Hello,

We sell foam park flyers and small robot kits online, and we need a sub-micro RC servo for them: 500,000 a year, in the 3.7 g class. That means 3.7 g without lead and plug, or 4.05 g with the plug.

At 4.8 V it should turn at 500 degrees a second unloaded, give 0.059 N m at stall and draw no more than 1 W. It must carry 0.2 kg at 10 mm from the shaft for as long as the pilot holds it. The command is the usual 1 to 2 ms pulse at 50 Hz, for 45 degrees each way from centre.

It drops into our existing trays. The cut-out is 20.3 x 9.0 mm, with two 2 mm mounting holes at 25.6 mm centres. Stay within 15 mm below the tray, 14 mm above it and 35 mm end to end. Our horns have a 20-tooth, 3.8 mm spline and a 1.7 mm self-tapping screw. The receiver takes a three-way JR-type plug, with 0.64 mm square pins at 2.54 mm pitch, and needs at least 120 mm of free lead.

Most returns come from the post and from first fitting. The servo travels in a thin bag, so it should survive a 1 m drop onto a hard floor. Customers push horns on and pull them off with the servo screwed down: allow 30 N along the shaft, either way. A surface jammed for ten seconds at full command mustn't ruin it. It flies in damp air, but not in rain. We want a see-through blue body, so that our returns desk can see damage without opening it.

Our maker moulds small plastic parts and assembles them by hand. Distances between features vary by about 0.1 mm from one moulding to the next, and nobody may ream or file pieces to fit.

Regards,
Purchasing

# The design

The ratings leave little freedom in the gearbox. The payload asks for 0.2 x 9.81 x 10 = 19.6 N mm without end, and stall asks for 59 N mm. A coreless motor 6 mm across and 10 mm long gives 0.49 N mm at stall and 17,000 rpm, and draws 0.2 A at 4.8 V, so 0.96 W. For 500 degrees a second, or 83 rpm, the reduction can't exceed about 204. At 204 the motor's torque becomes 100 N mm before friction, so the train must pass 59%. Speed and torque fix the ratio between them, with nothing in hand.

**Getting 204:1 between two walls**

I stand the motor upright, parallel to the output. Lying down, it would need a crown gear whose mesh depends on the motor's position along its axis. With teeth about 0.35 mm high and pieces that scatter by 0.1 mm, I don't want that. Upright, every mesh is a plain spur pair, and one mould insert can set all the centres.

Four equal stages would need 3.8:1 each. At 4.5 mm centres the wheel's pitch radius is then 3.56 mm. Half the case is 4.375 mm, less a 0.65 mm wall and a 0.15 mm gap, which leaves 3.575 mm and no room for teeth. At 4.0 mm centres the wheel fits, but the pinion's pitch radius falls to 0.84 mm, fewer than six teeth at the 0.3 module that the last mesh needs. So there are five stages: 11:31, 10:45, 9:26, 10:25 and 9:20, which multiply to 203.5.

The motor is at x = -6.2 mm, gear 1 at -3.05, gears 2 and 4 at 1.1, and the output at 5.6. Gear 3 idles on the potentiometer's shaft, under the output gear. Stacking gears on shared axes keeps the body at 20 mm. The last mesh rises into a round tower and a smaller turret, where its width doesn't raise the whole roof.

At stall the last mesh carries 59 / 3.1 = 19 N, so it gets the 0.3 module and about 3.3 mm of shared face. The first two meshes carry little and use 0.15. All teeth have a 25 degree pressure angle for broad roots. I estimate 42 to 45 MPa at the roots of the last three meshes, and 61 MPa with the load on a tooth's tip and the axes sprung apart. Acetal yields at 65, so this needs testing. Brass would settle the strength, but the gears weigh about 0.48 g in acetal and would weigh about 2.9 g in brass, most of the 3.7 g allowed. The motor pinion is nylon, so that the fastest mesh runs two unlike plastics.

**Shafts thinner than a match**

Gears 2 and 4 turn on a hardened 0.8 mm pin. With the push that parts the teeth, the last mesh loads it with 19 / cos 28° = 22 N, about 5.6 mm above its seat and 2 mm below its socket. That bends it by 22 x 5.6 x 2 / 7.6 = 32 N mm, which over a section modulus of 0.05 mm³ is about 640 MPa. Soft wire would bend. Gear 1 has a 0.6 mm pin.

The potentiometer's 1 mm shaft is the output's lower bearing. It takes about 10 N at the deck, 3 mm below the output gear: 30 N mm over 0.098 mm³, or 310 MPa. With gear 3's share I estimate 410, so the shaft, of ground stainless steel, mustn't be annealed. The upper bearing is a 4.3 mm journal in a 4.4 mm hole in the tower's roof.

A flat keys the output gear to the potentiometer, which therefore reads the horn's angle and not the train's play. A stop under the tower's roof allows 85 degrees each way, inside the potentiometer's 100. The controller holds commands to 45, so normal use never reaches the stop.

**The case and what locates it**

There are three pieces, parted at 4.5 and 12.9 mm above the floor. The mounting lugs belong to the top cover, because that piece also holds the output's upper bearing. The middle case has a 0.9 mm deck that seats all four axes. The bottom cover closes the board and backs the motor.

The tower's wall comes to 0.76 mm, the turret's to 0.6 and the middle case's to about 0.65 beside gear 2. This maker fills polycarbonate only from 1.0 mm and ABS from 0.9. Thicker walls would mean smaller gears. Tinted SAN flows into these walls and stays clear, but it is brittle. So the lug roots get a 0.4 mm radius, the top cover is gated in its rear wall to keep weld lines off them, and the screws cut their thread instead of spreading the posts.

The top cover must meet two pins, two pegs and two screws. If all were close round fits, 0.1 mm of scatter would jam it. Only the main pin locates, with 0.02 mm of play, because it sets the centres of the most loaded mesh. The far peg squares the cover in a slot that points at that pin. The near peg has 0.22 mm of play, and the small pin stands in a slot along the train.

**Making and wiring it**

At this volume the case and gears are moulded. Gears 1 to 4 each have three pin gates, for roundness, sunk in wells 0.2 mm deep so that the stubs clear their neighbours. Gear bores need ground core pins, since 0.02 mm of play is finer than ordinary work here. The output gear is parted under its drum, and its edge gate's stub has 0.25 mm to the tower.

The 10.6 x 6.7 mm board lies under the potentiometer, whose pins stand in its holes. It carries a small controller and an H-bridge. All wires are soldered on its open underside, with no plugs inside. A tongue of the middle case presses the three 0.75 mm cores into a slot 0.55 mm high, which grips them. Motor, potentiometer, pins, screws, plug and contacts are bought.

Assembly starts with the pins in the deck. From below come the potentiometer, the motor with its pinion, and the board, which is then soldered; after that the lead gets its contacts and plug. From above come gears 2, 1, 3 and 4 and the output gear, all greased. The top cover centres on the main pin, the bottom cover goes on over the lead, two 1 x 15 mm screws close the case, and the label follows. Removing the screws opens it again, though the label crosses the lower seam.

**Check against the email**

- Mass: missed. Case and label 1.54 g, motor 1.25, gears 0.48, potentiometer 0.26, board 0.15, and screws and pins 0.26 make 3.9 g, or 4.3 with the plug. Both are about 0.2 g over, the second before the lead's wire, which has to be weighed. Thinner SAN would put the drop at risk, so I ask you: can your models carry the extra 0.2 g?
- Speed: missed. The ratio gives 501 degrees a second, with no margin, and any drag in the greased train takes it below 500. So the motor needs a faster winding, chosen once that drag is measured; to be tested. Such a winding draws more at stall, so the controller must hold it to 0.96 W there.
- Stall torque: 0.49 x 203.5 x 0.59 = 59 N mm, if the grease gives the 59% that I estimate; to be tested.
- Payload: a third of stall, so a ninth of the 0.96 W, or about 0.11 W of heat, with either winding; heat and creep of the teeth are to be tested over time.
- Power: 0.96 W in the motor leaves 0.04 W for the electronics; to be measured.
- Command and travel: stop and potentiometer leave room for 45 degrees each way; how the controller follows the pulses, and how closely under load, is to be tested.
- Tray: met but for the width. The body is 20 x 8.75 mm, about 8.8 over the label, with 2 mm holes at 25.6. An offset bottom cover adds 0.11 mm and scatter 0.1, which makes 9.01 in the 20.3 x 9.0 mm cut-out, so the label must leave the side wall. It reaches 12.9 mm below the tray (limit 15), 11.9 above (14) and 31.6 end to end (35). It goes in tilted, lead end first, since the cores stand out from the end wall.
- Horn: tooth count, diameter and screw pilot match; how firmly the horn grips is to be tested. Plug: met, three ways at 2.54 mm for 0.64 mm pins. Free lead: met, about 140 mm against 120.
- 30 N on the shaft: the nearer lug takes 21.6 N, which at 2.4 mm gives 38 MPa where its root radius starts, before the notch effect, which has to be worked out; SAN breaks at 70. To be tested, with the screws' threads.
- Drop: to be tested. A hard knock can snap a SAN lug, and with no clutch a blow on the horn can strip teeth. What lugs and teeth can take of the fall's 0.04 J has to be worked out.
- Ten-second jam: the controller eases the current after 2 s; to be tested.
- Damp air: the loaded gears are acetal, which keeps its size; to be tested. There are no seals, so the board needs a lacquer.
- See-through blue: met, in tinted SAN; the label covers only one side.
- 500,000 a year: the processes suit it, but the number of cavities isn't settled.
- No hand fitting: missed at the upper seam. There the small pin, with only 0.06 mm across its slot, may rub, and so may a few screws in their ways. How much wider to make these has to be worked out, as a loose pin lets gear 1 lean. The gear centres must hold to 0.02 mm, against your maker's usual 0.1, so their insert has to be proved on first mouldings. At the lower seam the bottom cover's two pegs enter 1.2 mm holes 19 mm apart. At 1.18 mm, 0.1 mm of scatter could jam them, so they are 0.98 mm, with 0.22 mm of play; the cover may sit 0.11 mm out of line, which counts in the tray's width.

The estimated 2.6 degrees of play at the horn, with the motor held, stay open: can your models fly with that? The mesh of gears 2 and 3 has an estimated contact ratio of only 1.15, so it may run roughly near stall, and longer teeth have to be worked out.

I haven't yet put the wider fits at the upper seam, the other winding with its power limit, the longer teeth, the board's lacquer or the label's move into the model that follows. All hold up its release, and so do your answers on mass and play.

design.py (build123d, millimetres) builds the pieces and their assembly, and ends with product, the parts list, where each made piece names the folder of its shop programs. Its other words: bodies: what moves as one, the first standing still; joins: how the copies of a body hold; joints: a tree, each at 0 in the pose drawn; couples: gears, screws, belts and cables; cables: drawn only; order: each copy with the way it comes from, and how far; show: about six seconds of the product at work; yearly: how many are made in a year; spec: the ratings, loads, sizes and flows of such a product; drives: what moves each axis; tools: tool points with their payload; tolerances: datums, sizes and fits that matter, by piece. Part 1 of 2:

FILE: design.py
"""Sub-micro analog RC servo, 3.7 g class: case, five-stage spur train, motor, potentiometer, board and lead.

Heights count from the underside of the bottom cover, which is the datum of all three case pieces.
"""

import math

from build123d import *


# Case
LENGTH, WIDTH, CORNER_R = 20, 8.75, 0.25
WALL = 0.9
DRAFT, EDGE_R, INSIDE_R = 0.5, 0.2, 0.1
LEAD_IN, CATCH = 0.1, 0.3  # an edge's break, and the lead-in where a piece must find its seat unseen
SLOPE = math.tan(math.radians(DRAFT))
LOW_SEAM, TOP_SEAM, ROOF_TOP = 4.5, 12.9, 17.5
CEILING = ROOF_TOP - WALL
DECK_TOP = 11.8
DECK_UNDER = DECK_TOP - WALL
LUG_SPAN, LUG_WIDTH, LUG_R, LUG_THICK, LUG_HOLE, LUG_PITCH = 31.6, 8.2, 3.8, 1, 2, 25.6
LUG_ROOT_R = 0.4
TOWER_D, TOWER_TOP = 8.5, 22
TOWER_CEILING = TOWER_TOP - WALL
TURRET_D, TURRET_TOP = 5, 19.8
TURRET_BORE, TURRET_CEILING = 3.8, 19.2
MAIN_PIP_D, MAIN_PIP_TOP, SMALL_PIP_D, SMALL_PIP_TOP, PIP_R = 2.3, 21.1, 1.9, 18.5, 0.5
THRUST_BOSS_D = 2.6
DIMPLE_X, DIMPLE_D, DIMPLE_DEPTH, LENS_D = -5.6, 2.6, 0.3, 4

# Corner posts: screws on one diagonal, locating pegs on the other
POST_X, POST_Y, POST_R = 8.95, 3.25, 1
SCREW_CORNERS = [(POST_X, -POST_Y), (-POST_X, POST_Y)]
NEAR_PEG, FAR_PEG = (POST_X, POST_Y), (-POST_X, -POST_Y)
PEG_CORNERS = [NEAR_PEG, FAR_PEG]
POST_HOLE, PILOT_D, NOTCH_HEIGHT = 1.2, 0.85, 1
PILOT_PLAY = 0.02  # on the diameter of fits that locate an axis
PEG_HEIGHT = 1
# The main pin locates the top cover, and the far peg squares it in a slot. Along their slots, that peg and the small pin have this play,
# and the near peg has it all round, like both pegs of the bottom cover
COVER_PLAY = 0.22
PEG_D = POST_HOLE - COVER_PLAY
SCREW_WAIST, SCREW_EXIT = 10.2, 1.15  # the height at which the two core pins of each screw way meet, and its diameter at the top seam
SCREW_D, SCREW_LENGTH, SCREW_THREAD, SCREW_PITCH, HEAD_D, HEAD_HEIGHT = 1, 15, 3.5, 0.3, 1.7, 0.7

# Gear train, from the motor to the output: module, teeth of the pinion and of the wheel, and the pinion's profile shift
MESHES = [(0.15, 11, 31, 0.4), (0.15, 10, 45, 0.4), (0.25, 9, 26, 0.6), (0.25, 10, 25, 0.55), (0.3, 9, 20, 0.45)]
CENTRES = [3.15, 4.15, 4.5, 4.5, 4.5]  # one mould insert forms the seats of all four axes, and holds these to 0.02
CENTRE_PLAY = 0.02  # by which each pair stands further apart than its tight mesh
PRESSURE_ANGLE = 25  # for broad roots
# In modules. The two fine meshes have long teeth, for overlap; the three loaded ones short teeth, for strength
PINION_ADDENDA, WHEEL_ADDENDA, ROOT_CLEARANCE = [0.95, 0.92, 0.85, 0.9, 0.85], [1.2, 1.25, 1.1, 1.05, 1.12], 0.2
BORE_PLAY = 0.02  # bores are formed on ground core pins, and run greased on ground shafts
END_PLAY, GEAR_GAP, TIP_GAP = 0.1, 0.15, 0.15
# Wells in the flat face of each wheel, which sink the stubs of its pin gates clear of what it runs past
GATES, GATE_WELL_D, GATE_WELL_DEPTH, GATE_WELL_DRAFT = 3, 1, 0.2, 10
GATE_RING_R, SMALL_GATE_RING_R = 2, 1.3  # on gears 2 to 4, and on gear 1


def involute(angle):
    return math.tan(angle) - angle


def wheel_shift(mesh):
    """The profile shift at which that wheel would mesh without backlash, CENTRE_PLAY nearer to its pinion."""
    module, small, large, shift = MESHES[mesh]
    alpha, mean = math.radians(PRESSURE_ANGLE), (small + large) / 2
    working = math.acos(module * mean * math.cos(alpha) / (CENTRES[mesh] - CENTRE_PLAY))
    return mean * (involute(working) - involute(alpha)) / math.tan(alpha) - shift


PINION_TIPS = [module * (teeth / 2 + shift + PINION_ADDENDA[mesh]) for mesh, (module, teeth, _, shift) in enumerate(MESHES)]
WHEEL_TIPS = [module * (teeth / 2 + wheel_shift(mesh) + WHEEL_ADDENDA[mesh]) for mesh, (module, _, teeth, _) in enumerate(MESHES)]
TOWER_BORE = 2 * (WHEEL_TIPS[4] + TIP_GAP)

# The four axes, along the case
OUTPUT_X = 5.6
MAIN_PIN_X = OUTPUT_X - CENTRES[4]
SMALL_PIN_X = MAIN_PIN_X - CENTRES[1]
MOTOR_X = SMALL_PIN_X - CENTRES[0]
MAIN_PIN_D, MAIN_PIN_LENGTH, MAIN_PIN_FOOT = 0.8, 11, 9.5
SMALL_PIN_D, SMALL_PIN_LENGTH = 0.6, 6.8
PIN_PRESS = 0.005  # a push fit of both pins in the deck, which strains it by less than 1%
PIP_SKIN = 0.45  # over each pin's socket
SMALL_PIN_PLAY = 0.06  # across its slot in the top cover
PEG_SLOT_WIDTH = PEG_D + PILOT_PLAY
PEG_SLOT_PLACE = Location((*FAR_PEG, TOP_SEAM), math.degrees(math.atan2(-FAR_PEG[1], MAIN_PIN_X - FAR_PEG[0])))  # it points at the main pin

# Heights of the wheels: three layers under the roof, and a fourth that rises into the tower
FACE_WIDTHS = [0.8, 0.7, 0.9, 1.85, 3.4]
PAD_HEIGHT = 0.1  # of the thrust pads on which the gears stand
GEAR_1_Z = WHEEL_2_Z = DECK_TOP + PAD_HEIGHT
WHEEL_1_Z = WHEEL_3_Z = WHEEL_2_Z + FACE_WIDTHS[1] + GEAR_GAP
WHEEL_4_Z = WHEEL_3_Z + FACE_WIDTHS[2] + GEAR_GAP
WHEEL_5_Z = WHEEL_4_Z + FACE_WIDTHS[3] + GEAR_GAP
PINION_Z, PINION_LENGTH = WHEEL_1_Z - GEAR_GAP, FACE_WIDTHS[0] + 2 * GEAR_GAP

# Output shaft
JOURNAL_D, JOURNAL_PLAY, DRUM_D, SHAFT_TOP = 4.3, 0.1, 6.4, 24.8
SPLINE_D, SPLINE_LEAD_IN = 3.8, 0.3
SPLINE_TEETH, SPLINE_DEPTH = 20, 0.15  # 20T sub-micro horn spline
HORN_PILOT, HORN_PILOT_DEPTH = 1.35, 4  # for a 1.7 self-tapping horn screw
SEAT_PLAY, SEAT_PRESS = 0.01, 0.04  # on the potentiometer's shaft: free where it is round, tight where it has its flat
SEAT_SPARE, KEY_RAMP = 0.3, 0.5  # room over the shaft's end, and the key's lead-in
BEARING_BOSS_D, THRUST_PAD_D = 3.2, 2.4  # on the deck, under gear 3
TRAVEL = 45
STOP_TRAVEL, STOP_ARC, STOP_R, STOP_HEIGHT = 85, 30, 2.5, 1.3

# Coreless motor 0610
MOTOR_D, MOTOR_LENGTH, MOTOR_NOSE_D, MOTOR_NOSE, MOTOR_SHAFT_D = 6, 10, 2.2, 0.5, 0.7
MOTOR_FOOT = DECK_UNDER - MOTOR_LENGTH
KNURL_D, KNURL_RIDGES, PINION_PRESS = 0.78, 12, 0.01
CAN_WALL, END_CAP, MAGNET_D, COIL_WALL, AIR_GAP, ROTOR_PLAY = 0.35, 1, 3.8, 0.35, 0.2, 0.01
CRADLE_LENGTH, GLUE_GAP, MOTOR_PLAY = 4, 0.1, 0.2
UNIT_PLAY = 0.1  # inside the motor, the potentiometer and the plug

# Potentiometer
POT_D, POT_FLAT, POT_HEIGHT, POT_FLOOR, POT_DEGREES = 6.6, 2.8, 2.6, 0.5, 200
WIPER_D, WIPER_THICK = 4.4, 0.8
POT_SHAFT_D, POT_SHAFT_FLAT, POT_SHAFT_TOP = 1, 0.75, 19.6
POT_FLAT_FROM = 18
POT_FOOT = DECK_UNDER - POT_HEIGHT
POT_PIN_X, POT_PIN_PITCH, POT_PIN_D, POT_PIN_LENGTH = 1.1, 1.5, 0.4, 4.5

# Control board, seated in the mouth of the middle case, and the ribs that hold it
BOARD_LENGTH, BOARD_WIDTH, BOARD_THICK, BOARD_R, BOARD_PLAY = 10.6, 6.7, 0.8, 0.5, 0.15
BOARD_X = POST_X - POST_R - BOARD_PLAY - BOARD_LENGTH / 2
BOARD_Z = LOW_SEAM + END_PLAY
RIB, RIB_XS, RIB_Y = 0.6, (-1.2, 7.1), 3
# Holes and pads, from the middle of the board. All are soldered from below, once the board is in its seat
POT_PADS = [(OUTPUT_X + POT_PIN_X - BOARD_X, k * POT_PIN_PITCH) for k in (-1, 0, 1)]  # supply, wiper, ground
POT_HOLE = 0.7
LEAD_PADS = [(1, -1.27), (1, 0), (1, 1.27)]  # ground, supply, signal
MOTOR_PADS = [(-2.6, 0.5), (-2.6, -0.5)]

# Lead
CORE_D, WIRE_D, LEAD_Z = 0.75, 0.35, 1.25
SLOT_WIDTH, SLOT_HEIGHT = 3 * CORE_D + 0.3, CORE_D - 0.2  # it pinches the lead's insulation
TONGUE_PLAY, GROOVE_R = 0.05, 0.2
# The lie of the 150 mm lead: x and y of its middle core, how far the ribbon is rolled onto its edge, and the cores' pitch
LEAD_PATH = [(15, 0, 0, CORE_D), (23, 0.4, 0, CORE_D), (31, 0.6, 0, CORE_D), (38, -0.3, 5, CORE_D), (45, -1.7, 10, CORE_D),
             (51, -4.6, 15, CORE_D), (57, -8.1, 15, CORE_D), (63, -11.9, 20, CORE_D), (70, -16.5, 35, CORE_D), (73.8, -22, 70, CORE_D),
             (72.6, -27.2, 85, CORE_D), (68, -32.4, 60, CORE_D), (61, -33.3, 20, CORE_D), (50, -33.6, 5, CORE_D), (39, -34.2, 0, CORE_D),
             (29, -34.8, 0, CORE_D), (20, -35.5, 0, CORE_D), (14, -35.7, 0, 1.1)]

# JR-type plug: three sockets at 2.54 pitch for 0.64 square pins
PLUG_AT, PLUG_TURN = (-3.35, -32.8), -4
PLUG_LENGTH, PLUG_NOSE, PLUG_NOSE_WIDTH, PLUG_WIDTH, PLUG_THICK, PLUG_PITCH = 13.1, 8.4, 7.4, 8, 2.6, 2.54
PLUG_CHANNEL, PLUG_FRONT, PLUG_MOUTH, PLUG_KEY = 1.85, 0.8, 0.9, 0.4
WINDOW_FROM, WINDOW_TO, LATCH_TIP, LATCH_WIDTH, LATCH_BARB = 3.1, 8, 5.3, 1.2, 0.4
CONTACT_BOX, CONTACT_SHEET, CONTACT_BAND, CONTACT_SLIT = 1.7, 0.2, 1, 0.3
CONTACT_X, CONTACT_LENGTH = PLUG_FRONT + UNIT_PLAY, 10
CRIMPS = [(6.4, 1.6, 0.8), (8.8, 1.2, 1.4)]  # on conductor and insulation: start, length, height

LABEL_LENGTH, LABEL_HEIGHT, LABEL_THICK, LABEL_Z = 15.4, 10.2, 0.05, 7.4

BASE = (Align.CENTER, Align.CENTER, Align.MIN)
HANGING = (Align.CENTER, Align.CENTER, Align.MAX)
FORWARD = (Align.MIN, Align.CENTER, Align.CENTER)


def level(z):
    return Plane.XY.offset(z)


def rim(shape, z):
    """The edges that lie flat at height z."""
    return shape.edges().filter_by(lambda e: abs(e.bounding_box().min.Z - z) < 1e-4 and abs(e.bounding_box().max.Z - z) < 1e-4)


def drafted(outline, z_from, z_to, angle=DRAFT):
    """The outline extruded from z_from to z_to, narrowing by the mould's draft."""
    with BuildPart() as prism:
        for face in outline.faces():
            with BuildPart() as island:
                with BuildSketch(level(z_from)):
                    add(face)
                extrude(amount=z_to - z_from)
                draft(island.faces().filter_by(lambda f: abs(f.normal_at().Z) < 1e-6), Plane((0, 0, z_from), z_dir=(0, 0, z_to - z_from)), angle)
    return prism.part


def toothed(module, teeth, shift, tip, working, tooth_at):
    """An involute spur outline between the radii working and tip, with rounded roots, and the middle of one tooth at the angle tooth_at."""
    alpha = math.radians(PRESSURE_ANGLE)
    base = module * teeth / 2 * math.cos(alpha)
    root, start = working - ROOT_CLEARANCE * module, max(base, working)

    def half_tooth(r):
        thickness = math.pi / 2 + 2 * shift * math.tan(alpha)
        return math.degrees(thickness / teeth + involute(alpha) - involute(math.acos(min(base / r, 1))))

    def point(r, angle):
        return r * math.cos(math.radians(angle)), r * math.sin(math.radians(angle))

    pitch = 360 / teeth
    with BuildLine() as tooth:
        for side in (-1, 1):
            ThreePointArc(*[point(r, side * half_tooth(r)) for r in (start, (start + tip) / 2, tip)])
            if start > working:
                Line(*[point(r, side * half_tooth(r)) for r in (working, start)])
        ThreePointArc(*[point(tip, side * half_tooth(tip)) for side in (-1, 0, 1)])
        ThreePointArc(point(working, half_tooth(working)), point(root, pitch / 2), point(working, pitch - half_tooth(working)))
    return Face(Wire([edge.rotate(Axis.Z, tooth_at + k * pitch) for k in range(teeth) for edge in tooth.edges()]))


def pinion(mesh, facing):
    """The pinion of that mesh, with a tooth toward its wheel."""
    module, teeth, _, shift = MESHES[mesh]
    return toothed(module, teeth, shift, PINION_TIPS[mesh], CENTRES[mesh] - CENTRE_PLAY - WHEEL_TIPS[mesh], facing)


def wheel(mesh, facing):
    """The wheel of that mesh, with a gap toward its pinion."""
    module, _, teeth, _ = MESHES[mesh]
    return toothed(module, teeth, wheel_shift(mesh), WHEEL_TIPS[mesh], CENTRES[mesh] - CENTRE_PLAY - PINION_TIPS[mesh], facing + 180 / teeth)


def tooth_chamfer(mesh, tip, z, side):
    """The ring that takes the corners off those teeth where they end at height z, facing up (side 1) or down (-1)."""
    module = MESHES[mesh][0]
    with BuildPart() as ring:
        with BuildSketch(Plane.XZ):
            Polygon((tip - module, z), (tip + module, z - side * module), (tip + module, z), align=None)
        revolve(axis=Axis.Z)
    return ring.part


def corner_blocks(corners, radius):
    """Blocks that fill those corners of the case, rounded about the screw's axis."""
    with BuildSketch() as blocks:
        with Locations(*[(x + math.copysign(radius, x), y + math.copysign(radius, y)) for x, y in corners]):
            RectangleRounded(4 * radius, 4 * radius, radius)
    return blocks.sketch


def room(seam, end):
    """The hollow of a case piece, from its seam to its closed end, with a post left in each corner."""
    with BuildSketch() as outline:
        Rectangle(LENGTH - 2 * WALL, WIDTH - 2 * WALL)
        add(corner_blocks(SCREW_CORNERS + PEG_CORNERS, POST_R), mode=Mode.SUBTRACT)
        offset(amount=-EDGE_R)
        offset(amount=EDGE_R)
    with BuildPart() as hollow:
        add(drafted(outline.sketch, seam, end))
        fillet(rim(hollow, end), INSIDE_R)
    return hollow.part


def side_ribs(xs, inner_y):
    """Pairs of ribs that stand in from the middle of both side walls."""
    outer_y = (WIDTH - WALL) / 2
    with BuildSketch() as ribs:
        with Locations(*[(x, side * (inner_y + outer_y) / 2) for x in xs for side in (-1, 1)]):
            Rectangle(RIB, outer_y - inner_y)
    return ribs.sketch


def sector(inner_r, outer_r, arc, height):
    """Part of a ring about z, centred on +x and standing on z = 0."""
    with BuildPart() as ring:
        with BuildSketch(Plane.XZ.rotated((0, 0, -arc / 2))):
            with Locations((inner_r, 0)):
                Rectangle(outer_r - inner_r, height, align=Align.MIN)
        revolve(axis=Axis.Z, revolution_arc=arc)
    return ring.part


def dish(d, depth):
    """A shallow spherical cap that hangs under z = 0."""
    sphere_r = (d * d / 4 + depth * depth) / (2 * depth)
    with BuildPart() as cap:
        with BuildSketch(Plane.XZ):
            with BuildLine():
                Polyline((0, -depth), (0, 0), (d / 2, 0))
                RadiusArc((d / 2, 0), (0, -depth), sphere_r)
            make_face()
        revolve(axis=Axis.Z)
    return cap.part


def bore(d, depth, lead_in=LEAD_IN, slope=0):
    """The room of a hole that rises from z = 0, with a lead-in at its mouth; d holds at the mouth, and slope is its draft."""
    with BuildPart() as hole:
        with BuildSketch(Plane.XZ):
            Polygon((0, 0), (d / 2 + lead_in, 0), (d / 2, lead_in), (d / 2 - slope * (depth - lead_in), depth), (0, depth), align=None)
        revolve(axis=Axis.Z)
    return hole.part


def slotted_bore(d, depth, across, cheeks_z=0, lead_in=LEAD_IN):
    """A bore that two flat cheeks narrow to a slot along x, from the height cheeks_z on; each cheek starts with a ramp."""
    ramp = 1.5 * LEAD_IN
    with BuildPart() as hole:
        add(bore(d, depth, lead_in))
        with BuildSketch(Plane.YZ):
            Polygon((across / 2, cheeks_z + ramp), (across / 2 + ramp, cheeks_z), (d, cheeks_z), (d, depth), (across / 2, depth), align=None)
            mirror(about=Plane.YZ)
        extrude(amount=d, both=True, mode=Mode.SUBTRACT)
    return hole.part


def peg(d):
    with BuildPart() as stud:
        Cone(d / 2, d / 2 - SLOPE * PEG_HEIGHT, PEG_HEIGHT, align=BASE)
        chamfer(rim(stud, PEG_HEIGHT), 2 * LEAD_IN)
    return stud.part


def d_shape(d, flat_at):
    """A circle with a flat on its -x side, flat_at from the centre."""
    with BuildSketch() as shape:
        Circle(d / 2)
        with Locations((-flat_at, 0)):
            Rectangle(d, d, align=(Align.MAX, Align.CENTER), mode=Mode.SUBTRACT)
    return shape.sketch


def slot_shape(length, play=0):
    """The lead's slot across the end wall, with a half-round groove in each cheek; with play, the tongue that fills it."""
    with BuildSketch() as shape:
        with Locations(((LENGTH - WALL) / 2, 0)):
            Rectangle(length, SLOT_WIDTH - 2 * play)
            with Locations((0, -SLOT_WIDTH / 2), (0, SLOT_WIDTH / 2)):
                Circle(GROOVE_R - play)
    return shape.sketch


def make_top_cover():
    with BuildPart() as cover:
        with BuildSketch(level(TOP_SEAM)):
            RectangleRounded(LENGTH, WIDTH, CORNER_R)
        extrude(amount=ROOF_TOP - TOP_SEAM, taper=DRAFT)
        fillet(rim(cover, ROOF_TOP), EDGE_R)

        # Mounting lugs, with a radius at their roots
        with BuildSketch(level(TOP_SEAM)):
            RectangleRounded(LUG_SPAN, LUG_WIDTH, LUG_R)
        extrude(amount=LUG_THICK, taper=DRAFT)
        fillet(rim(cover, TOP_SEAM + LUG_THICK).filter_by(Axis.Y).sort_by(Axis.X)[1:-1], LUG_ROOT_R)
        with Locations(*[(side * LUG_PITCH / 2, 0, TOP_SEAM + LUG_THICK) for side in (-1, 1)]):
            CounterSinkHole(LUG_HOLE / 2, LUG_HOLE / 2 + LEAD_IN / 2, LUG_THICK, 90)

        # Tower over the output gear, turret over the last pinion, and a rounded pip over each gear pin
        for x, d, top, edge_r in ((OUTPUT_X, TOWER_D, TOWER_TOP, EDGE_R), (MAIN_PIN_X, TURRET_D, TURRET_TOP, EDGE_R),
                                  (MAIN_PIN_X, MAIN_PIP_D, MAIN_PIP_TOP, PIP_R), (SMALL_PIN_X, SMALL_PIP_D, SMALL_PIP_TOP, PIP_R)):
            with BuildPart() as boss:
                with BuildSketch(level(CEILING)):
                    with Locations((x, 0)):
                        Circle(d / 2)
                extrude(amount=top - CEILING, taper=DRAFT)
                fillet(rim(boss, top), edge_r)

        # Gear room
        add(room(TOP_SEAM, CEILING), mode=Mode.SUBTRACT)
        with Locations((OUTPUT_X, 0, TOP_SEAM)):
            add(bore(TOWER_BORE + 2 * SLOPE * (CEILING - TOP_SEAM), TOWER_CEILING - TOP_SEAM, LEAD_IN / 2, SLOPE), mode=Mode.SUBTRACT)
        with Locations((MAIN_PIN_X, 0, CEILING - EDGE_R)):
            add(bore(TURRET_BORE, TURRET_CEILING - CEILING + EDGE_R, LEAD_IN / 2, SLOPE), mode=Mode.SUBTRACT)

        # The walls are hollowed beside the wheels of gears 3 and 4
        for x, mesh, top in ((OUTPUT_X, 2, WHEEL_4_Z), (MAIN_PIN_X, 3, WHEEL_5_Z)):
            with Locations((x, 0, TOP_SEAM)):
                add(bore(2 * (WHEEL_TIPS[mesh] + TIP_GAP), top + END_PLAY - TOP_SEAM, LEAD_IN / 2), mode=Mode.SUBTRACT)

        # Dimple in the roof, and the lens under it that keeps the wall even
        with Locations((DIMPLE_X, 0, CEILING)):
            add(dish(LENS_D, DIMPLE_DEPTH))
        with Locations((DIMPLE_X, 0, ROOF_TOP)):
            add(dish(DIMPLE_D, DIMPLE_DEPTH), mode=Mode.SUBTRACT)

        # Thrust boss over gear 1, relieved for the wheel of gear 4
        thrust_z = WHEEL_1_Z + FACE_WIDTHS[0] + END_PLAY
        with BuildSketch(level(thrust_z)):
            with Locations((SMALL_PIN_X, 0)):
                Circle(THRUST_BOSS_D / 2)
            with Locations((MAIN_PIN_X, 0)):
                Circle(WHEEL_TIPS[3] + TIP_GAP, mode=Mode.SUBTRACT)
        extrude(amount=CEILING - thrust_z)

        # Travel stop under the tower's roof
        with Locations((OUTPUT_X, 0, TOWER_CEILING - STOP_HEIGHT)):
            add(sector(STOP_R, (TOWER_D - WALL) / 2, STOP_ARC, STOP_HEIGHT))

        # Output bearing and the sockets of both gear pins. The small pin's is a slot along the train, which holds only the pin's tip
        with Locations((OUTPUT_X, 0, TOWER_CEILING)):
            add(bore(JOURNAL_D + JOURNAL_PLAY, WALL, 2 * LEAD_IN), mode=Mode.SUBTRACT)
        with Locations((MAIN_PIN_X, 0, TURRET_CEILING)):
            add(bore(MAIN_PIN_D + PILOT_PLAY, MAIN_PIP_TOP - PIP_SKIN - TURRET_CEILING, CATCH), mode=Mode.SUBTRACT)
        with Locations((SMALL_PIN_X, 0, thrust_z)):
            add(slotted_bore(SMALL_PIN_D + COVER_PLAY, SMALL_PIP_TOP - PIP_SKIN - thrust_z, SMALL_PIN_D + SMALL_PIN_PLAY, CEILING - thrust_z, 2 * LEAD_IN),
                mode=Mode.SUBTRACT)

        # A pilot hole in every post; two of them are opened out for the pegs, one round and one as a slot
        with Locations(*[(x, y, TOP_SEAM) for x, y in SCREW_CORNERS]):
            add(bore(PILOT_D, CEILING - TOP_SEAM, 1.5 * LEAD_IN), mode=Mode.SUBTRACT)
        with Locations(*[(x, y, TOP_SEAM) for x, y in PEG_CORNERS]):
            Cylinder(PILOT_D / 2, CEILING - TOP_SEAM, align=BASE, mode=Mode.SUBTRACT)
        peg_depth = PEG_HEIGHT + 2 * END_PLAY
        with Locations((*NEAR_PEG, TOP_SEAM)):
            add(bore(POST_HOLE, peg_depth), mode=Mode.SUBTRACT)
        with Locations(PEG_SLOT_PLACE):
            add(slotted_bore(POST_HOLE, peg_depth, PEG_SLOT_WIDTH), mode=Mode.SUBTRACT)
    return cover.part


def make_middle_case():
    with BuildPart() as case:
        with BuildSketch(level(LOW_SEAM)):
            RectangleRounded(LENGTH, WIDTH, CORNER_R)
        extrude(amount=TOP_SEAM - LOW_SEAM, taper=DRAFT)
        add(room(LOW_SEAM, DECK_UNDER), mode=Mode.SUBTRACT)

        # Well that sinks the first layer of gears under the seam, hollowed round the wheels of gears 2 and 3
        add(room(TOP_SEAM, DECK_TOP), mode=Mode.SUBTRACT)
        for x, mesh in ((MAIN_PIN_X, 1), (OUTPUT_X, 2)):
            with Locations((x, 0, DECK_TOP)):
                Cylinder(WHEEL_TIPS[mesh] + TIP_GAP, TOP_SEAM - DECK_TOP, align=BASE, mode=Mode.SUBTRACT)

        # Ribs that the board seats on, and a pair that stop its end
        board_top, board_stop_x = BOARD_Z + BOARD_THICK, BOARD_X - BOARD_LENGTH / 2 - BOARD_PLAY - RIB / 2
        add(drafted(side_ribs(RIB_XS, RIB_Y), DECK_UNDER, board_top))
        add(drafted(side_ribs([board_stop_x], RIB_Y - BOARD_R), DECK_UNDER, LOW_SEAM))

        # Lead-in for the board
        with BuildSketch(level(LOW_SEAM)):
            with Locations((BOARD_X, 0)):
                RectangleRounded(BOARD_LENGTH + 2 * CATCH, BOARD_WIDTH + 2 * (BOARD_PLAY + CATCH), BOARD_R + CATCH)
        extrude(amount=CATCH + BOARD_PLAY, taper=45, mode=Mode.SUBTRACT)

        # Motor cradle between the end wall, a cross wall and two ribs, with the pilot of its nose
        mid_wall_width, seat_depth = WIDTH - WALL, DECK_UNDER - LOW_SEAM
        with BuildSketch(mode=Mode.PRIVATE) as cradle:
            with Locations((MOTOR_X + (MOTOR_D + WALL) / 2, 0)):
                Rectangle(WALL + 2 * LEAD_IN, mid_wall_width)
            add(side_ribs([MOTOR_X], MOTOR_D / 2 - LEAD_IN))
        add(drafted(cradle.sketch, DECK_UNDER, DECK_UNDER - CRADLE_LENGTH))
        with Locations((MOTOR_X, 0, LOW_SEAM)):
            add(bore(MOTOR_D + GLUE_GAP + 2 * SLOPE * seat_depth, seat_depth, slope=SLOPE), mode=Mode.SUBTRACT)
        with Locations((MOTOR_X, 0, DECK_UNDER)):
            add(bore(MOTOR_NOSE_D + PILOT_PLAY, WALL, 2 * LEAD_IN), mode=Mode.SUBTRACT)

        # The potentiometer's seat clears the board's ribs; a wall keys its flat and carries the main pin's boss
        pot_r = (POT_D + GLUE_GAP) / 2
        with Locations((OUTPUT_X, 0, LOW_SEAM)):
            Cone(pot_r + SLOPE * seat_depth, pot_r, seat_depth - INSIDE_R, align=BASE, mode=Mode.SUBTRACT)
        key_x = OUTPUT_X - POT_FLAT - GLUE_GAP / 2 - WALL / 2
        with BuildSketch(mode=Mode.PRIVATE) as key_wall:
            with Locations((MAIN_PIN_X, 0)):
                Circle(MAIN_PIN_D / 2 + WALL)
                Rectangle(key_x - MAIN_PIN_X, MAIN_PIN_D + 2 * WALL, align=(Align.MIN, Align.CENTER))
            with Locations((key_x, 0)):
                Rectangle(WALL, mid_wall_width)
        add(drafted(key_wall.sketch, DECK_UNDER, POT_FOOT))

        # Lower bearing of the output, relieved for the wheel of gear 2. Its pad takes a push on the horn, through gear 3
        for d, top in ((BEARING_BOSS_D, WHEEL_3_Z - PAD_HEIGHT), (THRUST_PAD_D, WHEEL_3_Z)):
            with BuildSketch(level(DECK_TOP)):
                with Locations((OUTPUT_X, 0)):
                    Circle(d / 2)
                with Locations((MAIN_PIN_X, 0)):
                    Circle(WHEEL_TIPS[1] + TIP_GAP, mode=Mode.SUBTRACT)
            extrude(amount=top - DECK_TOP)
        with Locations((OUTPUT_X, 0, DECK_UNDER)):
            add(bore(POT_SHAFT_D + BORE_PLAY, WHEEL_3_Z - DECK_UNDER, CATCH), mode=Mode.SUBTRACT)

        # Thrust pads on the deck, and the seats into which both gear pins are pressed
        for x, d, foot in ((MAIN_PIN_X, MAIN_PIN_D, MAIN_PIN_FOOT), (SMALL_PIN_X, SMALL_PIN_D, DECK_UNDER)):
            with Locations((x, 0, DECK_TOP)):
                Cylinder(d, PAD_HEIGHT, align=BASE)
            with Locations((x, 0, WHEEL_2_Z)):
                CounterSinkHole((d - PIN_PRESS) / 2, d / 2 + LEAD_IN, WHEEL_2_Z - foot, 90)

        # Tongue that closes the lead's slot and grips the lead; its beads take a pull on the lead into the bottom cover
        add(drafted(slot_shape(WALL, TONGUE_PLAY), LOW_SEAM, LEAD_Z + SLOT_HEIGHT / 2))

        # Screw ways, which widen toward both seams so that the screws don't steer the top cover, and pegs over the cored posts
        way_depth = SCREW_WAIST - LOW_SEAM
        waist_r = POST_HOLE / 2 - SLOPE * (way_depth - LEAD_IN)
        with Locations(*[(x, y, LOW_SEAM) for x, y in SCREW_CORNERS]):
            add(bore(POST_HOLE, way_depth, slope=SLOPE), mode=Mode.SUBTRACT)
        with Locations(*[(x, y, SCREW_WAIST) for x, y in SCREW_CORNERS]):
            Cone(waist_r, SCREW_EXIT / 2, TOP_SEAM - SCREW_WAIST, align=BASE, mode=Mode.SUBTRACT)
        with Locations(*[(x, y, LOW_SEAM) for x, y in PEG_CORNERS]):
            add(bore(POST_HOLE, DECK_TOP - LOW_SEAM, slope=SLOPE), mode=Mode.SUBTRACT)
        with Locations(*[(x, y, TOP_SEAM) for x, y in PEG_CORNERS]):
            add(peg(PEG_D))
    return case.part


def make_bottom_cover():
    with BuildPart() as cover:
        with BuildSketch(level(LOW_SEAM)):
            RectangleRounded(LENGTH, WIDTH, CORNER_R)
        extrude(amount=-LOW_SEAM, taper=DRAFT)
        fillet(rim(cover, 0), EDGE_R)

        # The room, with a step over each notch
        with BuildPart(mode=Mode.SUBTRACT):
            add(room(LOW_SEAM, WALL))
            add(drafted(corner_blocks(SCREW_CORNERS, POST_R + WALL), WALL, WALL + NOTCH_HEIGHT), mode=Mode.SUBTRACT)

        # Corner notches that sink the screw heads
        add(drafted(corner_blocks(SCREW_CORNERS, POST_R), 0, NOTCH_HEIGHT), mode=Mode.SUBTRACT)
        with Locations(*[(x, y, NOTCH_HEIGHT) for x, y in SCREW_CORNERS]):
            add(bore(POST_HOLE - LEAD_IN, LOW_SEAM - NOTCH_HEIGHT, LEAD_IN / 2), mode=Mode.SUBTRACT)

        # Pegs, on posts that are cored from below
        with Locations(*[(x, y, LOW_SEAM) for x, y in PEG_CORNERS]):
            add(peg(PEG_D))
        with Locations(*PEG_CORNERS):
            Cylinder(SCREW_D / 2, LOW_SEAM - WALL, align=BASE, mode=Mode.SUBTRACT)

        # Ribs that back the board
        add(drafted(side_ribs(RIB_XS, RIB_Y), WALL, LOW_SEAM))

        # Room for the motor's end, which the floor backs
        floor_z, pocket_r = MOTOR_FOOT - END_PLAY, (MOTOR_D + MOTOR_PLAY) / 2
        with BuildPart(mode=Mode.SUBTRACT) as pocket:
            with Locations((MOTOR_X, 0, floor_z)):
                Cone(pocket_r, pocket_r + SLOPE * (LOW_SEAM - floor_z), LOW_SEAM - floor_z, align=BASE)
            chamfer(rim(pocket, floor_z), 2 * LEAD_IN)

        # Slot for the lead, with a flared mouth that gathers its cores and the tongue
        add(drafted(slot_shape(2 * WALL), LOW_SEAM, LEAD_Z - SLOT_HEIGHT / 2), mode=Mode.SUBTRACT)
        with BuildSketch(Plane.YZ.offset(LENGTH / 2)):
            with Locations((0, LOW_SEAM)):
                Trapezoid(SLOT_WIDTH + 2 * CATCH, 2 * CATCH, 45, rotation=180, align=(Align.CENTER, Align.MIN))
        extrude(amount=-2 * WALL, mode=Mode.SUBTRACT)
    return cover.part


def gate_wells(ring_r, z, side):
    """The room of the gates' wells in a wheel's face at height z, which looks up (side 1) or down (-1)."""
    with BuildPart() as wells:
        with BuildSketch(level(z)):
            with PolarLocations(ring_r, GATES):
                Circle(GATE_WELL_D / 2)
        extrude(amount=-side * GATE_WELL_DEPTH, taper=GATE_WELL_DRAFT)
    return wells.part


def compound_gear(layers, bore_d, lead_in, chamfered, wells=None):
    """Toothed layers (outline, height of its top) from z = 0 upward, on one bore with a lead-in at its foot; chamfered eases the pinion into mesh."""
    with BuildPart() as gear:
        z = 0
        for outline, top in layers:
            with BuildSketch(level(z)):
                add(outline)
            extrude(amount=top - z)
            z = top
        add(bore(bore_d, z, lead_in), mode=Mode.SUBTRACT)
        add(chamfered, mode=Mode.SUBTRACT)
        if wells:
            add(wells, mode=Mode.SUBTRACT)
    return gear.part


def upright_gear(mesh, facings, height, shaft_d):
    """The wheel of that mesh, and on it the pinion of the next."""
    layers = [(wheel(mesh, facings[0]), FACE_WIDTHS[mesh]), (pinion(mesh + 1, facings[1]), height)]
    return compound_gear(layers, shaft_d + BORE_PLAY, 2 * LEAD_IN, tooth_chamfer(mesh + 1, PINION_TIPS[mesh + 1], height, 1), gate_wells(GATE_RING_R, 0, -1))


def make_motor_pinion():
    return compound_gear([(pinion(0, 0), PINION_LENGTH)], MOTOR_SHAFT_D - PINION_PRESS, LEAD_IN / 2, tooth_chamfer(0, PINION_TIPS[0], PINION_LENGTH, 1))


def make_gear_1():
    """Its pinion hangs under its wheel."""
    shoulder = WHEEL_1_Z - GEAR_1_Z
    height = shoulder + FACE_WIDTHS[0]
    layers = [(pinion(1, 0), shoulder), (wheel(0, 180), height)]
    return compound_gear(layers, SMALL_PIN_D + BORE_PLAY, LEAD_IN, tooth_chamfer(1, PINION_TIPS[1], 0, -1), gate_wells(SMALL_GATE_RING_R, height, 1))


def make_gear_2():
    """Its pinion's end carries gear 4."""
    return upright_gear(1, (180, 0), WHEEL_4_Z - WHEEL_2_Z, MAIN_PIN_D)


def make_gear_3():
    """It idles on the potentiometer's shaft. It stands on the deck's boss, and its pinion's end carries the output gear."""
    return upright_gear(2, (180, 180), WHEEL_5_Z - WHEEL_3_Z, POT_SHAFT_D)


def make_gear_4():
    """Its pinion stands up into the turret."""
    return upright_gear(3, (0, 0), TURRET_CEILING - END_PLAY - WHEEL_4_Z, MAIN_PIN_D)


def make_output_gear():
    drum_top, journal_top, top = (z - WHEEL_5_Z for z in (TOWER_CEILING - END_PLAY, TOWER_TOP - LEAD_IN, SHAFT_TOP))
    groove = SPLINE_DEPTH + LEAD_IN
    with BuildPart() as gear:
        with BuildSketch():
            add(wheel(4, 180))
        extrude(amount=FACE_WIDTHS[4])
        add(tooth_chamfer(4, WHEEL_TIPS[4], 0, -1), mode=Mode.SUBTRACT)

        # Drum, with the recess whose ends meet the cover's stop. The stub of its gate runs clear of the tower
        with Locations((0, 0, FACE_WIDTHS[4])):
            Cylinder(DRUM_D / 2, drum_top - FACE_WIDTHS[4], align=BASE)
        with Locations((0, 0, drum_top - STOP_HEIGHT)):
            add(sector(STOP_R - TIP_GAP, DRUM_D, 2 * STOP_TRAVEL + STOP_ARC, STOP_HEIGHT), mode=Mode.SUBTRACT)

        # Journal, and the shaft with its horn spline
        with Locations((0, 0, drum_top)):
            Cylinder(JOURNAL_D / 2, journal_top - drum_top, align=BASE)
        chamfer(rim(gear, journal_top), LEAD_IN)
        with Locations((0, 0, journal_top)):
            Cylinder(SPLINE_D / 2, top - journal_top, align=BASE)
        chamfer(rim(gear, top), SPLINE_LEAD_IN)
        with BuildSketch(level(journal_top)):
            with PolarLocations(SPLINE_D / 2 - SPLINE_DEPTH, SPLINE_TEETH):
                Polygon((0, 0), (groove, -groove), (groove, groove), align=None)
        extrude(amount=top - journal_top, mode=Mode.SUBTRACT)
        with Locations((0, 0, top)):
            CounterSinkHole(HORN_PILOT / 2, HORN_PILOT / 2 + LEAD_IN, HORN_PILOT_DEPTH, 90)

        # Seat for the potentiometer's shaft, which never bottoms in it. The round part slides on freely while the teeth find their mesh;
        # then a ramp squares the flat, and the short keyed part grips without play, with 15 to 25 N
        key_z, seat_top = POT_FLAT_FROM + SEAT_SPARE - WHEEL_5_Z, POT_SHAFT_TOP + SEAT_SPARE - WHEEL_5_Z
        flat_x = (POT_SHAFT_D + SEAT_PRESS) / 2 - POT_SHAFT_FLAT
        with BuildPart(mode=Mode.SUBTRACT):
            add(bore(POT_SHAFT_D + SEAT_PLAY, key_z + KEY_RAMP, 2 * LEAD_IN))
            Cylinder((POT_SHAFT_D - SEAT_PRESS) / 2, seat_top, align=BASE)
            with BuildSketch(Plane.XZ):
                Polygon((flat_x - KEY_RAMP, key_z), (flat_x, key_z + KEY_RAMP), (flat_x, seat_top), (flat_x - KEY_RAMP, seat_top), align=None)
            extrude(amount=POT_SHAFT_D, both=True, mode=Mode.SUBTRACT)
    return gear.part


def make_control_board():
    with BuildPart() as board:
        with BuildSketch():
            RectangleRounded(BOARD_LENGTH, BOARD_WIDTH, BOARD_R)
            with Locations(*POT_PADS):
                Circle(POT_HOLE / 2, mode=Mode.SUBTRACT)
        extrude(amount=BOARD_THICK)
    return board.part


def make_label():
    with BuildPart() as label:
        Box(LABEL_LENGTH, LABEL_HEIGHT, LABEL_THICK, align=BASE)
    return label.part


def make_motor():
    """Can with its bearings and the magnet that stands inside the coil; the front face lies at z = 0."""
    with BuildPart() as motor:
        Cylinder(MOTOR_D / 2, MOTOR_LENGTH, align=HANGING)
        chamfer(motor.edges().filter_by(GeomType.CIRCLE), 2 * LEAD_IN)
        Cylinder(MOTOR_NOSE_D / 2, MOTOR_NOSE, align=BASE)
        chamfer(rim(motor, MOTOR_NOSE), LEAD_IN)
        with Locations((0, 0, -CAN_WALL)):
            Cylinder(MOTOR_D / 2 - CAN_WALL, MOTOR_LENGTH - CAN_WALL - END_CAP, align=HANGING, mode=Mode.SUBTRACT)
        Cylinder(MAGNET_D / 2, MOTOR_LENGTH - 2 * END_CAP - AIR_GAP, align=HANGING)
        with Locations((0, 0, MOTOR_NOSE)):
            Hole((MOTOR_SHAFT_D + ROTOR_PLAY) / 2, MOTOR_NOSE + MOTOR_LENGTH - END_CAP)
    return motor.part


def make_motor_rotor():
    """Ironless coil cup on its commutator disc and shaft, whose end has a straight knurl for the pinion."""
    foot, top = END_CAP + UNIT_PLAY - MOTOR_LENGTH, PINION_Z + PINION_LENGTH - DECK_UNDER
    coil_r, coil_length = MAGNET_D / 2 + AIR_GAP, -foot - END_CAP
    with BuildPart() as rotor:
        with Locations((0, 0, foot)):
            Cylinder(coil_r + COIL_WALL, coil_length, align=BASE)
        with Locations((0, 0, foot + END_CAP - AIR_GAP)):
            Cylinder(coil_r, coil_length, align=BASE, mode=Mode.SUBTRACT)
        with Locations((0, 0, foot)):
            Cylinder(MOTOR_SHAFT_D / 2, top - foot, align=BASE)
        chamfer(rim(rotor, top), LEAD_IN)
        with BuildSketch(level(top - PINION_LENGTH)):
            with PolarLocations(KNURL_D / 2 - LEAD_IN, KNURL_RIDGES):
                RegularPolygon(LEAD_IN, 3)
        extrude(amount=PINION_LENGTH - 2 * LEAD_IN)
    return rotor.part


def make_potentiometer():
    """Body with three pointed pins for the board; the face that bears on the deck lies at z = 0."""
    with BuildPart() as pot:
        with BuildSketch():
            add(d_shape(POT_D, POT_FLAT))
        extrude(amount=-POT_HEIGHT)
        chamfer(rim(pot, 0), CATCH)
        Hole((POT_SHAFT_D + UNIT_PLAY / 2) / 2, POT_HEIGHT - POT_FLOOR)
        with Locations((0, 0, -POT_HEIGHT / 2)):
            Cylinder(WIPER_D / 2 + UNIT_PLAY, WIPER_THICK + 3 * UNIT_PLAY, mode=Mode.SUBTRACT)
        with Locations(*[(POT_PIN_X, k * POT_PIN_PITCH, -POT_HEIGHT) for k in (-1, 0, 1)]):
            Cylinder(POT_PIN_D / 2, POT_PIN_LENGTH, align=HANGING)
        chamfer(rim(pot, -POT_HEIGHT - POT_PIN_LENGTH), 1.5 * LEAD_IN)
    return pot.part


def make_potentiometer_shaft():
    """Wiper disc and shaft, whose flat takes the output gear. It floats endwise, and its foot meets the body before the wiper can."""
    foot, top = POT_FLOOR + UNIT_PLAY - POT_HEIGHT, POT_SHAFT_TOP - DECK_UNDER
    with BuildPart() as shaft:
        with Locations((0, 0, foot)):
            Cylinder(POT_SHAFT_D / 2, top - foot, align=BASE)
        chamfer(rim(shaft, top), LEAD_IN)
        with Locations((0, 0, -POT_HEIGHT / 2)):
            Cylinder(WIPER_D / 2, WIPER_THICK)
        with Locations((POT_SHAFT_D / 2 - POT_SHAFT_FLAT, 0, POT_FLAT_FROM - DECK_UNDER)):
            Box(POT_SHAFT_D, POT_SHAFT_D, top, align=(Align.MAX, Align.CENTER, Align.MIN), mode=Mode.SUBTRACT)
    return shaft.part


def gear_pin(d, length):
    with BuildPart() as pin:
        Cylinder(d / 2, length, align=BASE)
        chamfer(pin.edges().filter_by(GeomType.CIRCLE), d / 10)
    return pin.part


def make_main_pin():
    return gear_pin(MAIN_PIN_D, MAIN_PIN_LENGTH)


def make_small_pin():
    return gear_pin(SMALL_PIN_D, SMALL_PIN_LENGTH)


def make_case_screw():
    with BuildPart() as screw:
        Cylinder(HEAD_D / 2, HEAD_HEIGHT, align=BASE)
        fillet(rim(screw, HEAD_HEIGHT), HEAD_HEIGHT / 2)
        with Locations((0, 0, HEAD_HEIGHT)):
            for turn in (0, 90):
                Box(SCREW_D, SCREW_D / 4, HEAD_HEIGHT * 0.6, rotation=(0, 0, turn), align=HANGING, mode=Mode.SUBTRACT)
        Cylinder(SCREW_D / 2, SCREW_LENGTH, align=HANGING)
        chamfer(rim(screw, -SCREW_LENGTH), SCREW_D / 5)

        # Cutting notch
        with Locations((0, 0, -SCREW_LENGTH)):
            Box(SCREW_D, SCREW_D, SCREW_D, align=Align.MIN, mode=Mode.SUBTRACT)
    return screw.part


def make_plug_housing():
    """The mating face lies at x = 0 and the sockets' axes at z = 0."""
    ways = [k * PLUG_PITCH for k in (-1, 0, 1)]
    roof = (PLUG_THICK - PLUG_CHANNEL) / 2
    with BuildPart() as plug:
        Box(PLUG_NOSE, PLUG_NOSE_WIDTH, PLUG_THICK, align=FORWARD)
        with Locations((PLUG_NOSE, 0, 0)):
            Box(PLUG_LENGTH - PLUG_NOSE, PLUG_WIDTH, PLUG_THICK, align=FORWARD)

        # The nose's two lower edges are bevelled, which keys the plug
        chamfer(rim(plug, -PLUG_THICK / 2).filter_by(Axis.X).group_by(Axis.X)[0], PLUG_KEY)

        # Contact channels, and the mouths with their lead-ins
        with Locations(*[(PLUG_FRONT, y, 0) for y in ways]):
            Box(PLUG_LENGTH, PLUG_CHANNEL, PLUG_CHANNEL, align=FORWARD, mode=Mode.SUBTRACT)
        with Locations(*[(0, y, 0) for y in ways]):
            Box(PLUG_FRONT, PLUG_MOUTH, PLUG_MOUTH, align=FORWARD, mode=Mode.SUBTRACT)
        chamfer(plug.faces().sort_by(Axis.X)[0].edges().filter_by(lambda e: abs(e.length - PLUG_MOUTH) < 1e-3), 1.5 * LEAD_IN)

        # Window, and a latch over each contact
        with Locations((WINDOW_FROM, 0, PLUG_THICK / 2 - roof / 2)):
            Box(WINDOW_TO - WINDOW_FROM, 2 * PLUG_PITCH + PLUG_CHANNEL, roof, align=FORWARD, mode=Mode.SUBTRACT)
        for y in ways:
            with BuildSketch(Plane.XZ.offset(-y)):
                Polygon((LATCH_TIP, PLUG_CHANNEL / 2 - LATCH_BARB), (WINDOW_TO - 1, PLUG_CHANNEL / 2), (WINDOW_TO, PLUG_CHANNEL / 2),
                        (WINDOW_TO, PLUG_THICK / 2), (LATCH_TIP, PLUG_THICK / 2), align=None)
            extrude(amount=LATCH_WIDTH / 2, both=True)
    return plug.part

def make_socket_contact():
    """Folded box at the front, then the conductor crimp and the insulation crimp."""
    box_length, inside = LATCH_TIP - UNIT_PLAY - CONTACT_X, CONTACT_BOX - 2 * CONTACT_SHEET
    with BuildPart() as contact:
        Box(box_length, CONTACT_BOX, CONTACT_BOX, align=FORWARD)
        fillet(contact.edges().filter_by(Axis.X), 1.5 * CONTACT_SHEET)
        Box(box_length, inside, inside, align=FORWARD, mode=Mode.SUBTRACT)
        with Locations((box_length - CONTACT_BAND - CONTACT_SLIT, 0, CONTACT_BOX / 2)):
            Box(CONTACT_SLIT, CONTACT_BOX, CONTACT_BOX / 2, align=FORWARD, mode=Mode.SUBTRACT)
        with Locations((box_length, 0, -(CONTACT_BOX - CONTACT_SHEET) / 2)):
            Box(CONTACT_LENGTH - box_length, inside - CONTACT_SHEET, CONTACT_SHEET, align=FORWARD)
        for x, length, size in CRIMPS:
            with Locations((x, 0, (size - CONTACT_BOX) / 2)):
                Box(length, inside, size, align=FORWARD)
        with BuildSketch(Plane.YZ.offset(CRIMPS[1][0])):
            Circle(CORE_D / 2)
        extrude(amount=CRIMPS[1][1], mode=Mode.SUBTRACT)
    return contact.part


PLUG_PLACE = Location((*PLUG_AT, PLUG_THICK / 2), (0, 0, PLUG_TURN))
LABEL_PLACE = Location((0, -WIDTH / 2 + (LABEL_Z - LOW_SEAM) * SLOPE, LABEL_Z), (90 - DRAFT, 0, 0))
UP, DOWN, ALONG, BACK = (0, 0, 1), (0, 0, -1), (1, 0, 0), (-1, 0, 0)


def on_case(*stations):
    return [["case", list(point), list(way)] for point, way in stations]


def lead_core(k):
    """Core k of the lead (-1 ground, 0 supply, 1 signal): board, slot, loop on the bench, socket contact."""
    pad_x, pad_y = BOARD_X + LEAD_PADS[k + 1][0], LEAD_PADS[k + 1][1]
    stations = [((pad_x, pad_y, BOARD_Z - CORE_D / 2), ALONG), *[((LENGTH / 2 + past, k * CORE_D, LEAD_Z), ALONG) for past in (-WALL, 1)]]
    middles = [Vector(LENGTH / 2, 0, LEAD_Z), *[Vector(x, y, LEAD_Z) for x, y, *_ in LEAD_PATH], (PLUG_PLACE * Pos(PLUG_LENGTH, 0, 0)).position]
    for before, here, after, (*_, roll, pitch) in zip(middles, middles[1:], middles[2:], LEAD_PATH):
        way = ((after - here).normalized() + (here - before).normalized()).normalized()
        across = Vector(UP).cross(way) * math.cos(math.radians(roll)) + Vector(DOWN) * math.sin(math.radians(roll))
        stations.append((here + across * k * pitch, way))
    # Each core leans toward the ribbon as it leaves its channel
    lean = (1 - k) * (PLUG_CHANNEL - CORE_D) / 6
    entry, barrel, crimp = [(PLUG_PLACE * Pos(x, -k * PLUG_PITCH - aside, 0)).position for x, aside in (
        (PLUG_LENGTH, lean), (CONTACT_X + CONTACT_LENGTH, 0), (CONTACT_X + CRIMPS[0][0] + CRIMPS[0][1], 0))]
    inward = (crimp - barrel).normalized()
    return on_case(*stations, (entry, (barrel - stations[-1][0]).normalized()), (barrel, inward), (crimp, inward))


def motor_wire(pad):
    """From the rim of the motor's end cap up to its pad, in a bend that leaves slack for the soldering."""
    x, y = BOARD_X + pad[0], pad[1]
    cap_x, cap_z = MOTOR_X + math.sqrt(MOTOR_D ** 2 / 4 - y * y), MOTOR_FOOT + END_CAP / 2
    pad_z = BOARD_Z - WIRE_D / 2
    bend_r = (pad_z - cap_z) / 2
    return on_case(((cap_x, y, cap_z), ALONG), ((x, y, cap_z), ALONG), ((x + bend_r, y, cap_z + bend_r), UP), ((x, y, pad_z), BACK))


if __name__ == "__main__":
    screw, contact = make_case_screw(), make_socket_contact()
    assembly = Compound(children=[
        Location((0, 0, 0)) * make_middle_case(),  # Middle case-1
        Location((0, 0, 0)) * make_top_cover(),  # Top cover-1
        Location((0, 0, 0)) * make_bottom_cover(),  # Bottom cover-1
        *[Location((x, y, NOTCH_HEIGHT), (180, 0, 0)) * screw for x, y in SCREW_CORNERS],  # Case screw
        LABEL_PLACE * make_label(),  # Label-1
        Location((MAIN_PIN_X, 0, MAIN_PIN_FOOT)) * make_main_pin(),  # Main pin-1
        Location((SMALL_PIN_X, 0, DECK_UNDER)) * make_small_pin(),  # Small pin-1
        Location((MOTOR_X, 0, DECK_UNDER)) * make_motor(),  # Motor-1
        Location((MOTOR_X, 0, DECK_UNDER)) * make_motor_rotor(),  # Motor rotor-1
        Location((MOTOR_X, 0, PINION_Z)) * make_motor_pinion(),  # Motor pinion-1
        Location((SMALL_PIN_X, 0, GEAR_1_Z)) * make_gear_1(),  # Gear 1-1
        Location((MAIN_PIN_X, 0, WHEEL_2_Z)) * make_gear_2(),  # Gear 2-1
        Location((OUTPUT_X, 0, WHEEL_3_Z)) * make_gear_3(),  # Gear 3-1
        Location((MAIN_PIN_X, 0, WHEEL_4_Z)) * make_gear_4(),  # Gear 4-1
        Location((OUTPUT_X, 0, WHEEL_5_Z)) * make_output_gear(),  # Output gear-1
        Location((OUTPUT_X, 0, DECK_UNDER)) * make_potentiometer(),  # Potentiometer-1
        Location((OUTPUT_X, 0, DECK_UNDER)) * make_potentiometer_shaft(),  # Potentiometer shaft-1
        Location((BOARD_X, 0, BOARD_Z)) * make_control_board(),  # Control board-1
        PLUG_PLACE * make_plug_housing(),  # Plug housing-1
        *[PLUG_PLACE * Pos(CONTACT_X, k * PLUG_PITCH, 0) * contact for k in (-1, 0, 1)],  # Socket contact
    ])

BLUE, WHITE = "clear #1e8cf0 plastic", "#f4f4f6 plastic"
MOTOR = "coreless DC motor 0610, 4.8 V 0.2 A stalled, 17000 rpm, with knurled shaft and flying leads"
POT = f"carbon potentiometer 5k linear, {POT_DEGREES} degrees, with long flatted shaft of ground stainless steel, and board pins"
CONTACTS = ["Socket contact-1", "Socket contact-2", "Socket contact-3"]
# The train from the output back to the motor: joint, its axis, the wheel that it drives, its pinion, and their mesh
TRAIN = [("gear 4", MAIN_PIN_X, "output", "Output gear-1", "Gear 4-1", 4), ("gear 3", OUTPUT_X, "gear 4", "Gear 4-1", "Gear 3-1", 3),
         ("gear 2", MAIN_PIN_X, "gear 3", "Gear 3-1", "Gear 2-1", 2), ("gear 1", SMALL_PIN_X, "gear 2", "Gear 2-1", "Gear 1-1", 1),
         ("rotor", MOTOR_X, "gear 1", "Gear 1-1", "Motor pinion-1", 0)]

product = {
    "name": "Sub-micro analog RC servo, 3.7 g",
    "yearly": 500000,
    "pieces": {
        "Top cover": {"folder": "top_cover", "material": "SAN", "finish": BLUE},
        "Middle case": {"folder": "middle_case", "material": "SAN", "finish": BLUE},
        "Bottom cover": {"folder": "bottom_cover", "material": "SAN", "finish": BLUE},
        # The loaded gears are acetal, which keeps its size and strength in damp air
        "Motor pinion": {"folder": "motor_pinion", "material": "PA6", "finish": WHITE},
        "Gear 1": {"folder": "gear_1", "material": "acetal (POM)", "finish": WHITE},
        "Gear 2": {"folder": "gear_2", "material": "acetal (POM)", "finish": WHITE},
        "Gear 3": {"folder": "gear_3", "material": "acetal (POM)", "finish": WHITE},
        "Gear 4": {"folder": "gear_4", "material": "acetal (POM)", "finish": WHITE},
        "Output gear": {"folder": "output_gear", "material": "acetal (POM)", "finish": WHITE},
        "Control board": {"folder": "control_board", "material": "FR4", "finish": "green plastic"},
        "Label": {"folder": "label", "material": "PET", "finish": "#c8ccd8 plastic"},
        "Main pin": {"bought": f"hardened and ground micro shaft {MAIN_PIN_D} x {MAIN_PIN_LENGTH}", "material": "steel", "finish": "steel", "grams": 0.043},
        "Small pin": {"bought": f"hardened and ground micro shaft {SMALL_PIN_D} x {SMALL_PIN_LENGTH}", "material": "steel", "finish": "steel", "grams": 0.015},
        "Case screw": {"bought": "thread-cutting pan head micro screw 1 x 15, type BT, cross recess PH000, nickel plated", "material": "steel", "finish": "nickel", "grams": 0.1,
                       "threads": [{"male": True, "d": SCREW_D, "pitch": -SCREW_PITCH, "from": [0, 0, SCREW_THREAD - SCREW_LENGTH], "to": [0, 0, -SCREW_LENGTH]}]},
        "Motor": {"bought": MOTOR, "material": "steel", "finish": "nickel", "grams": 1},
        "Motor rotor": {"bought": MOTOR, "material": "steel", "finish": "copper", "grams": 0.25},
        "Potentiometer": {"bought": POT, "material": "bakelite", "finish": "black plastic", "grams": 0.15},
        "Potentiometer shaft": {"bought": POT, "material": "stainless steel", "finish": "steel", "grams": 0.11},
        "Plug housing": {"bought": "JR-type servo plug housing, 3 ways, 2.54 pitch", "material": "PA6", "finish": "black plastic", "grams": 0.16},
        "Socket contact": {"bought": "crimp socket contact for 0.64 square pins, gold plated, 3 A", "material": "phosphor bronze", "finish": "gold", "grams": 0.06},
    },
    "bodies": {
        "case": ["Middle case-1"],
        "output": ["Output gear-1", "Potentiometer shaft-1"],
        "gear 4": ["Gear 4-1"],
        "gear 3": ["Gear 3-1"],
        "gear 2": ["Gear 2-1"],
        "gear 1": ["Gear 1-1"],
        "rotor": ["Motor rotor-1", "Motor pinion-1"],
    },
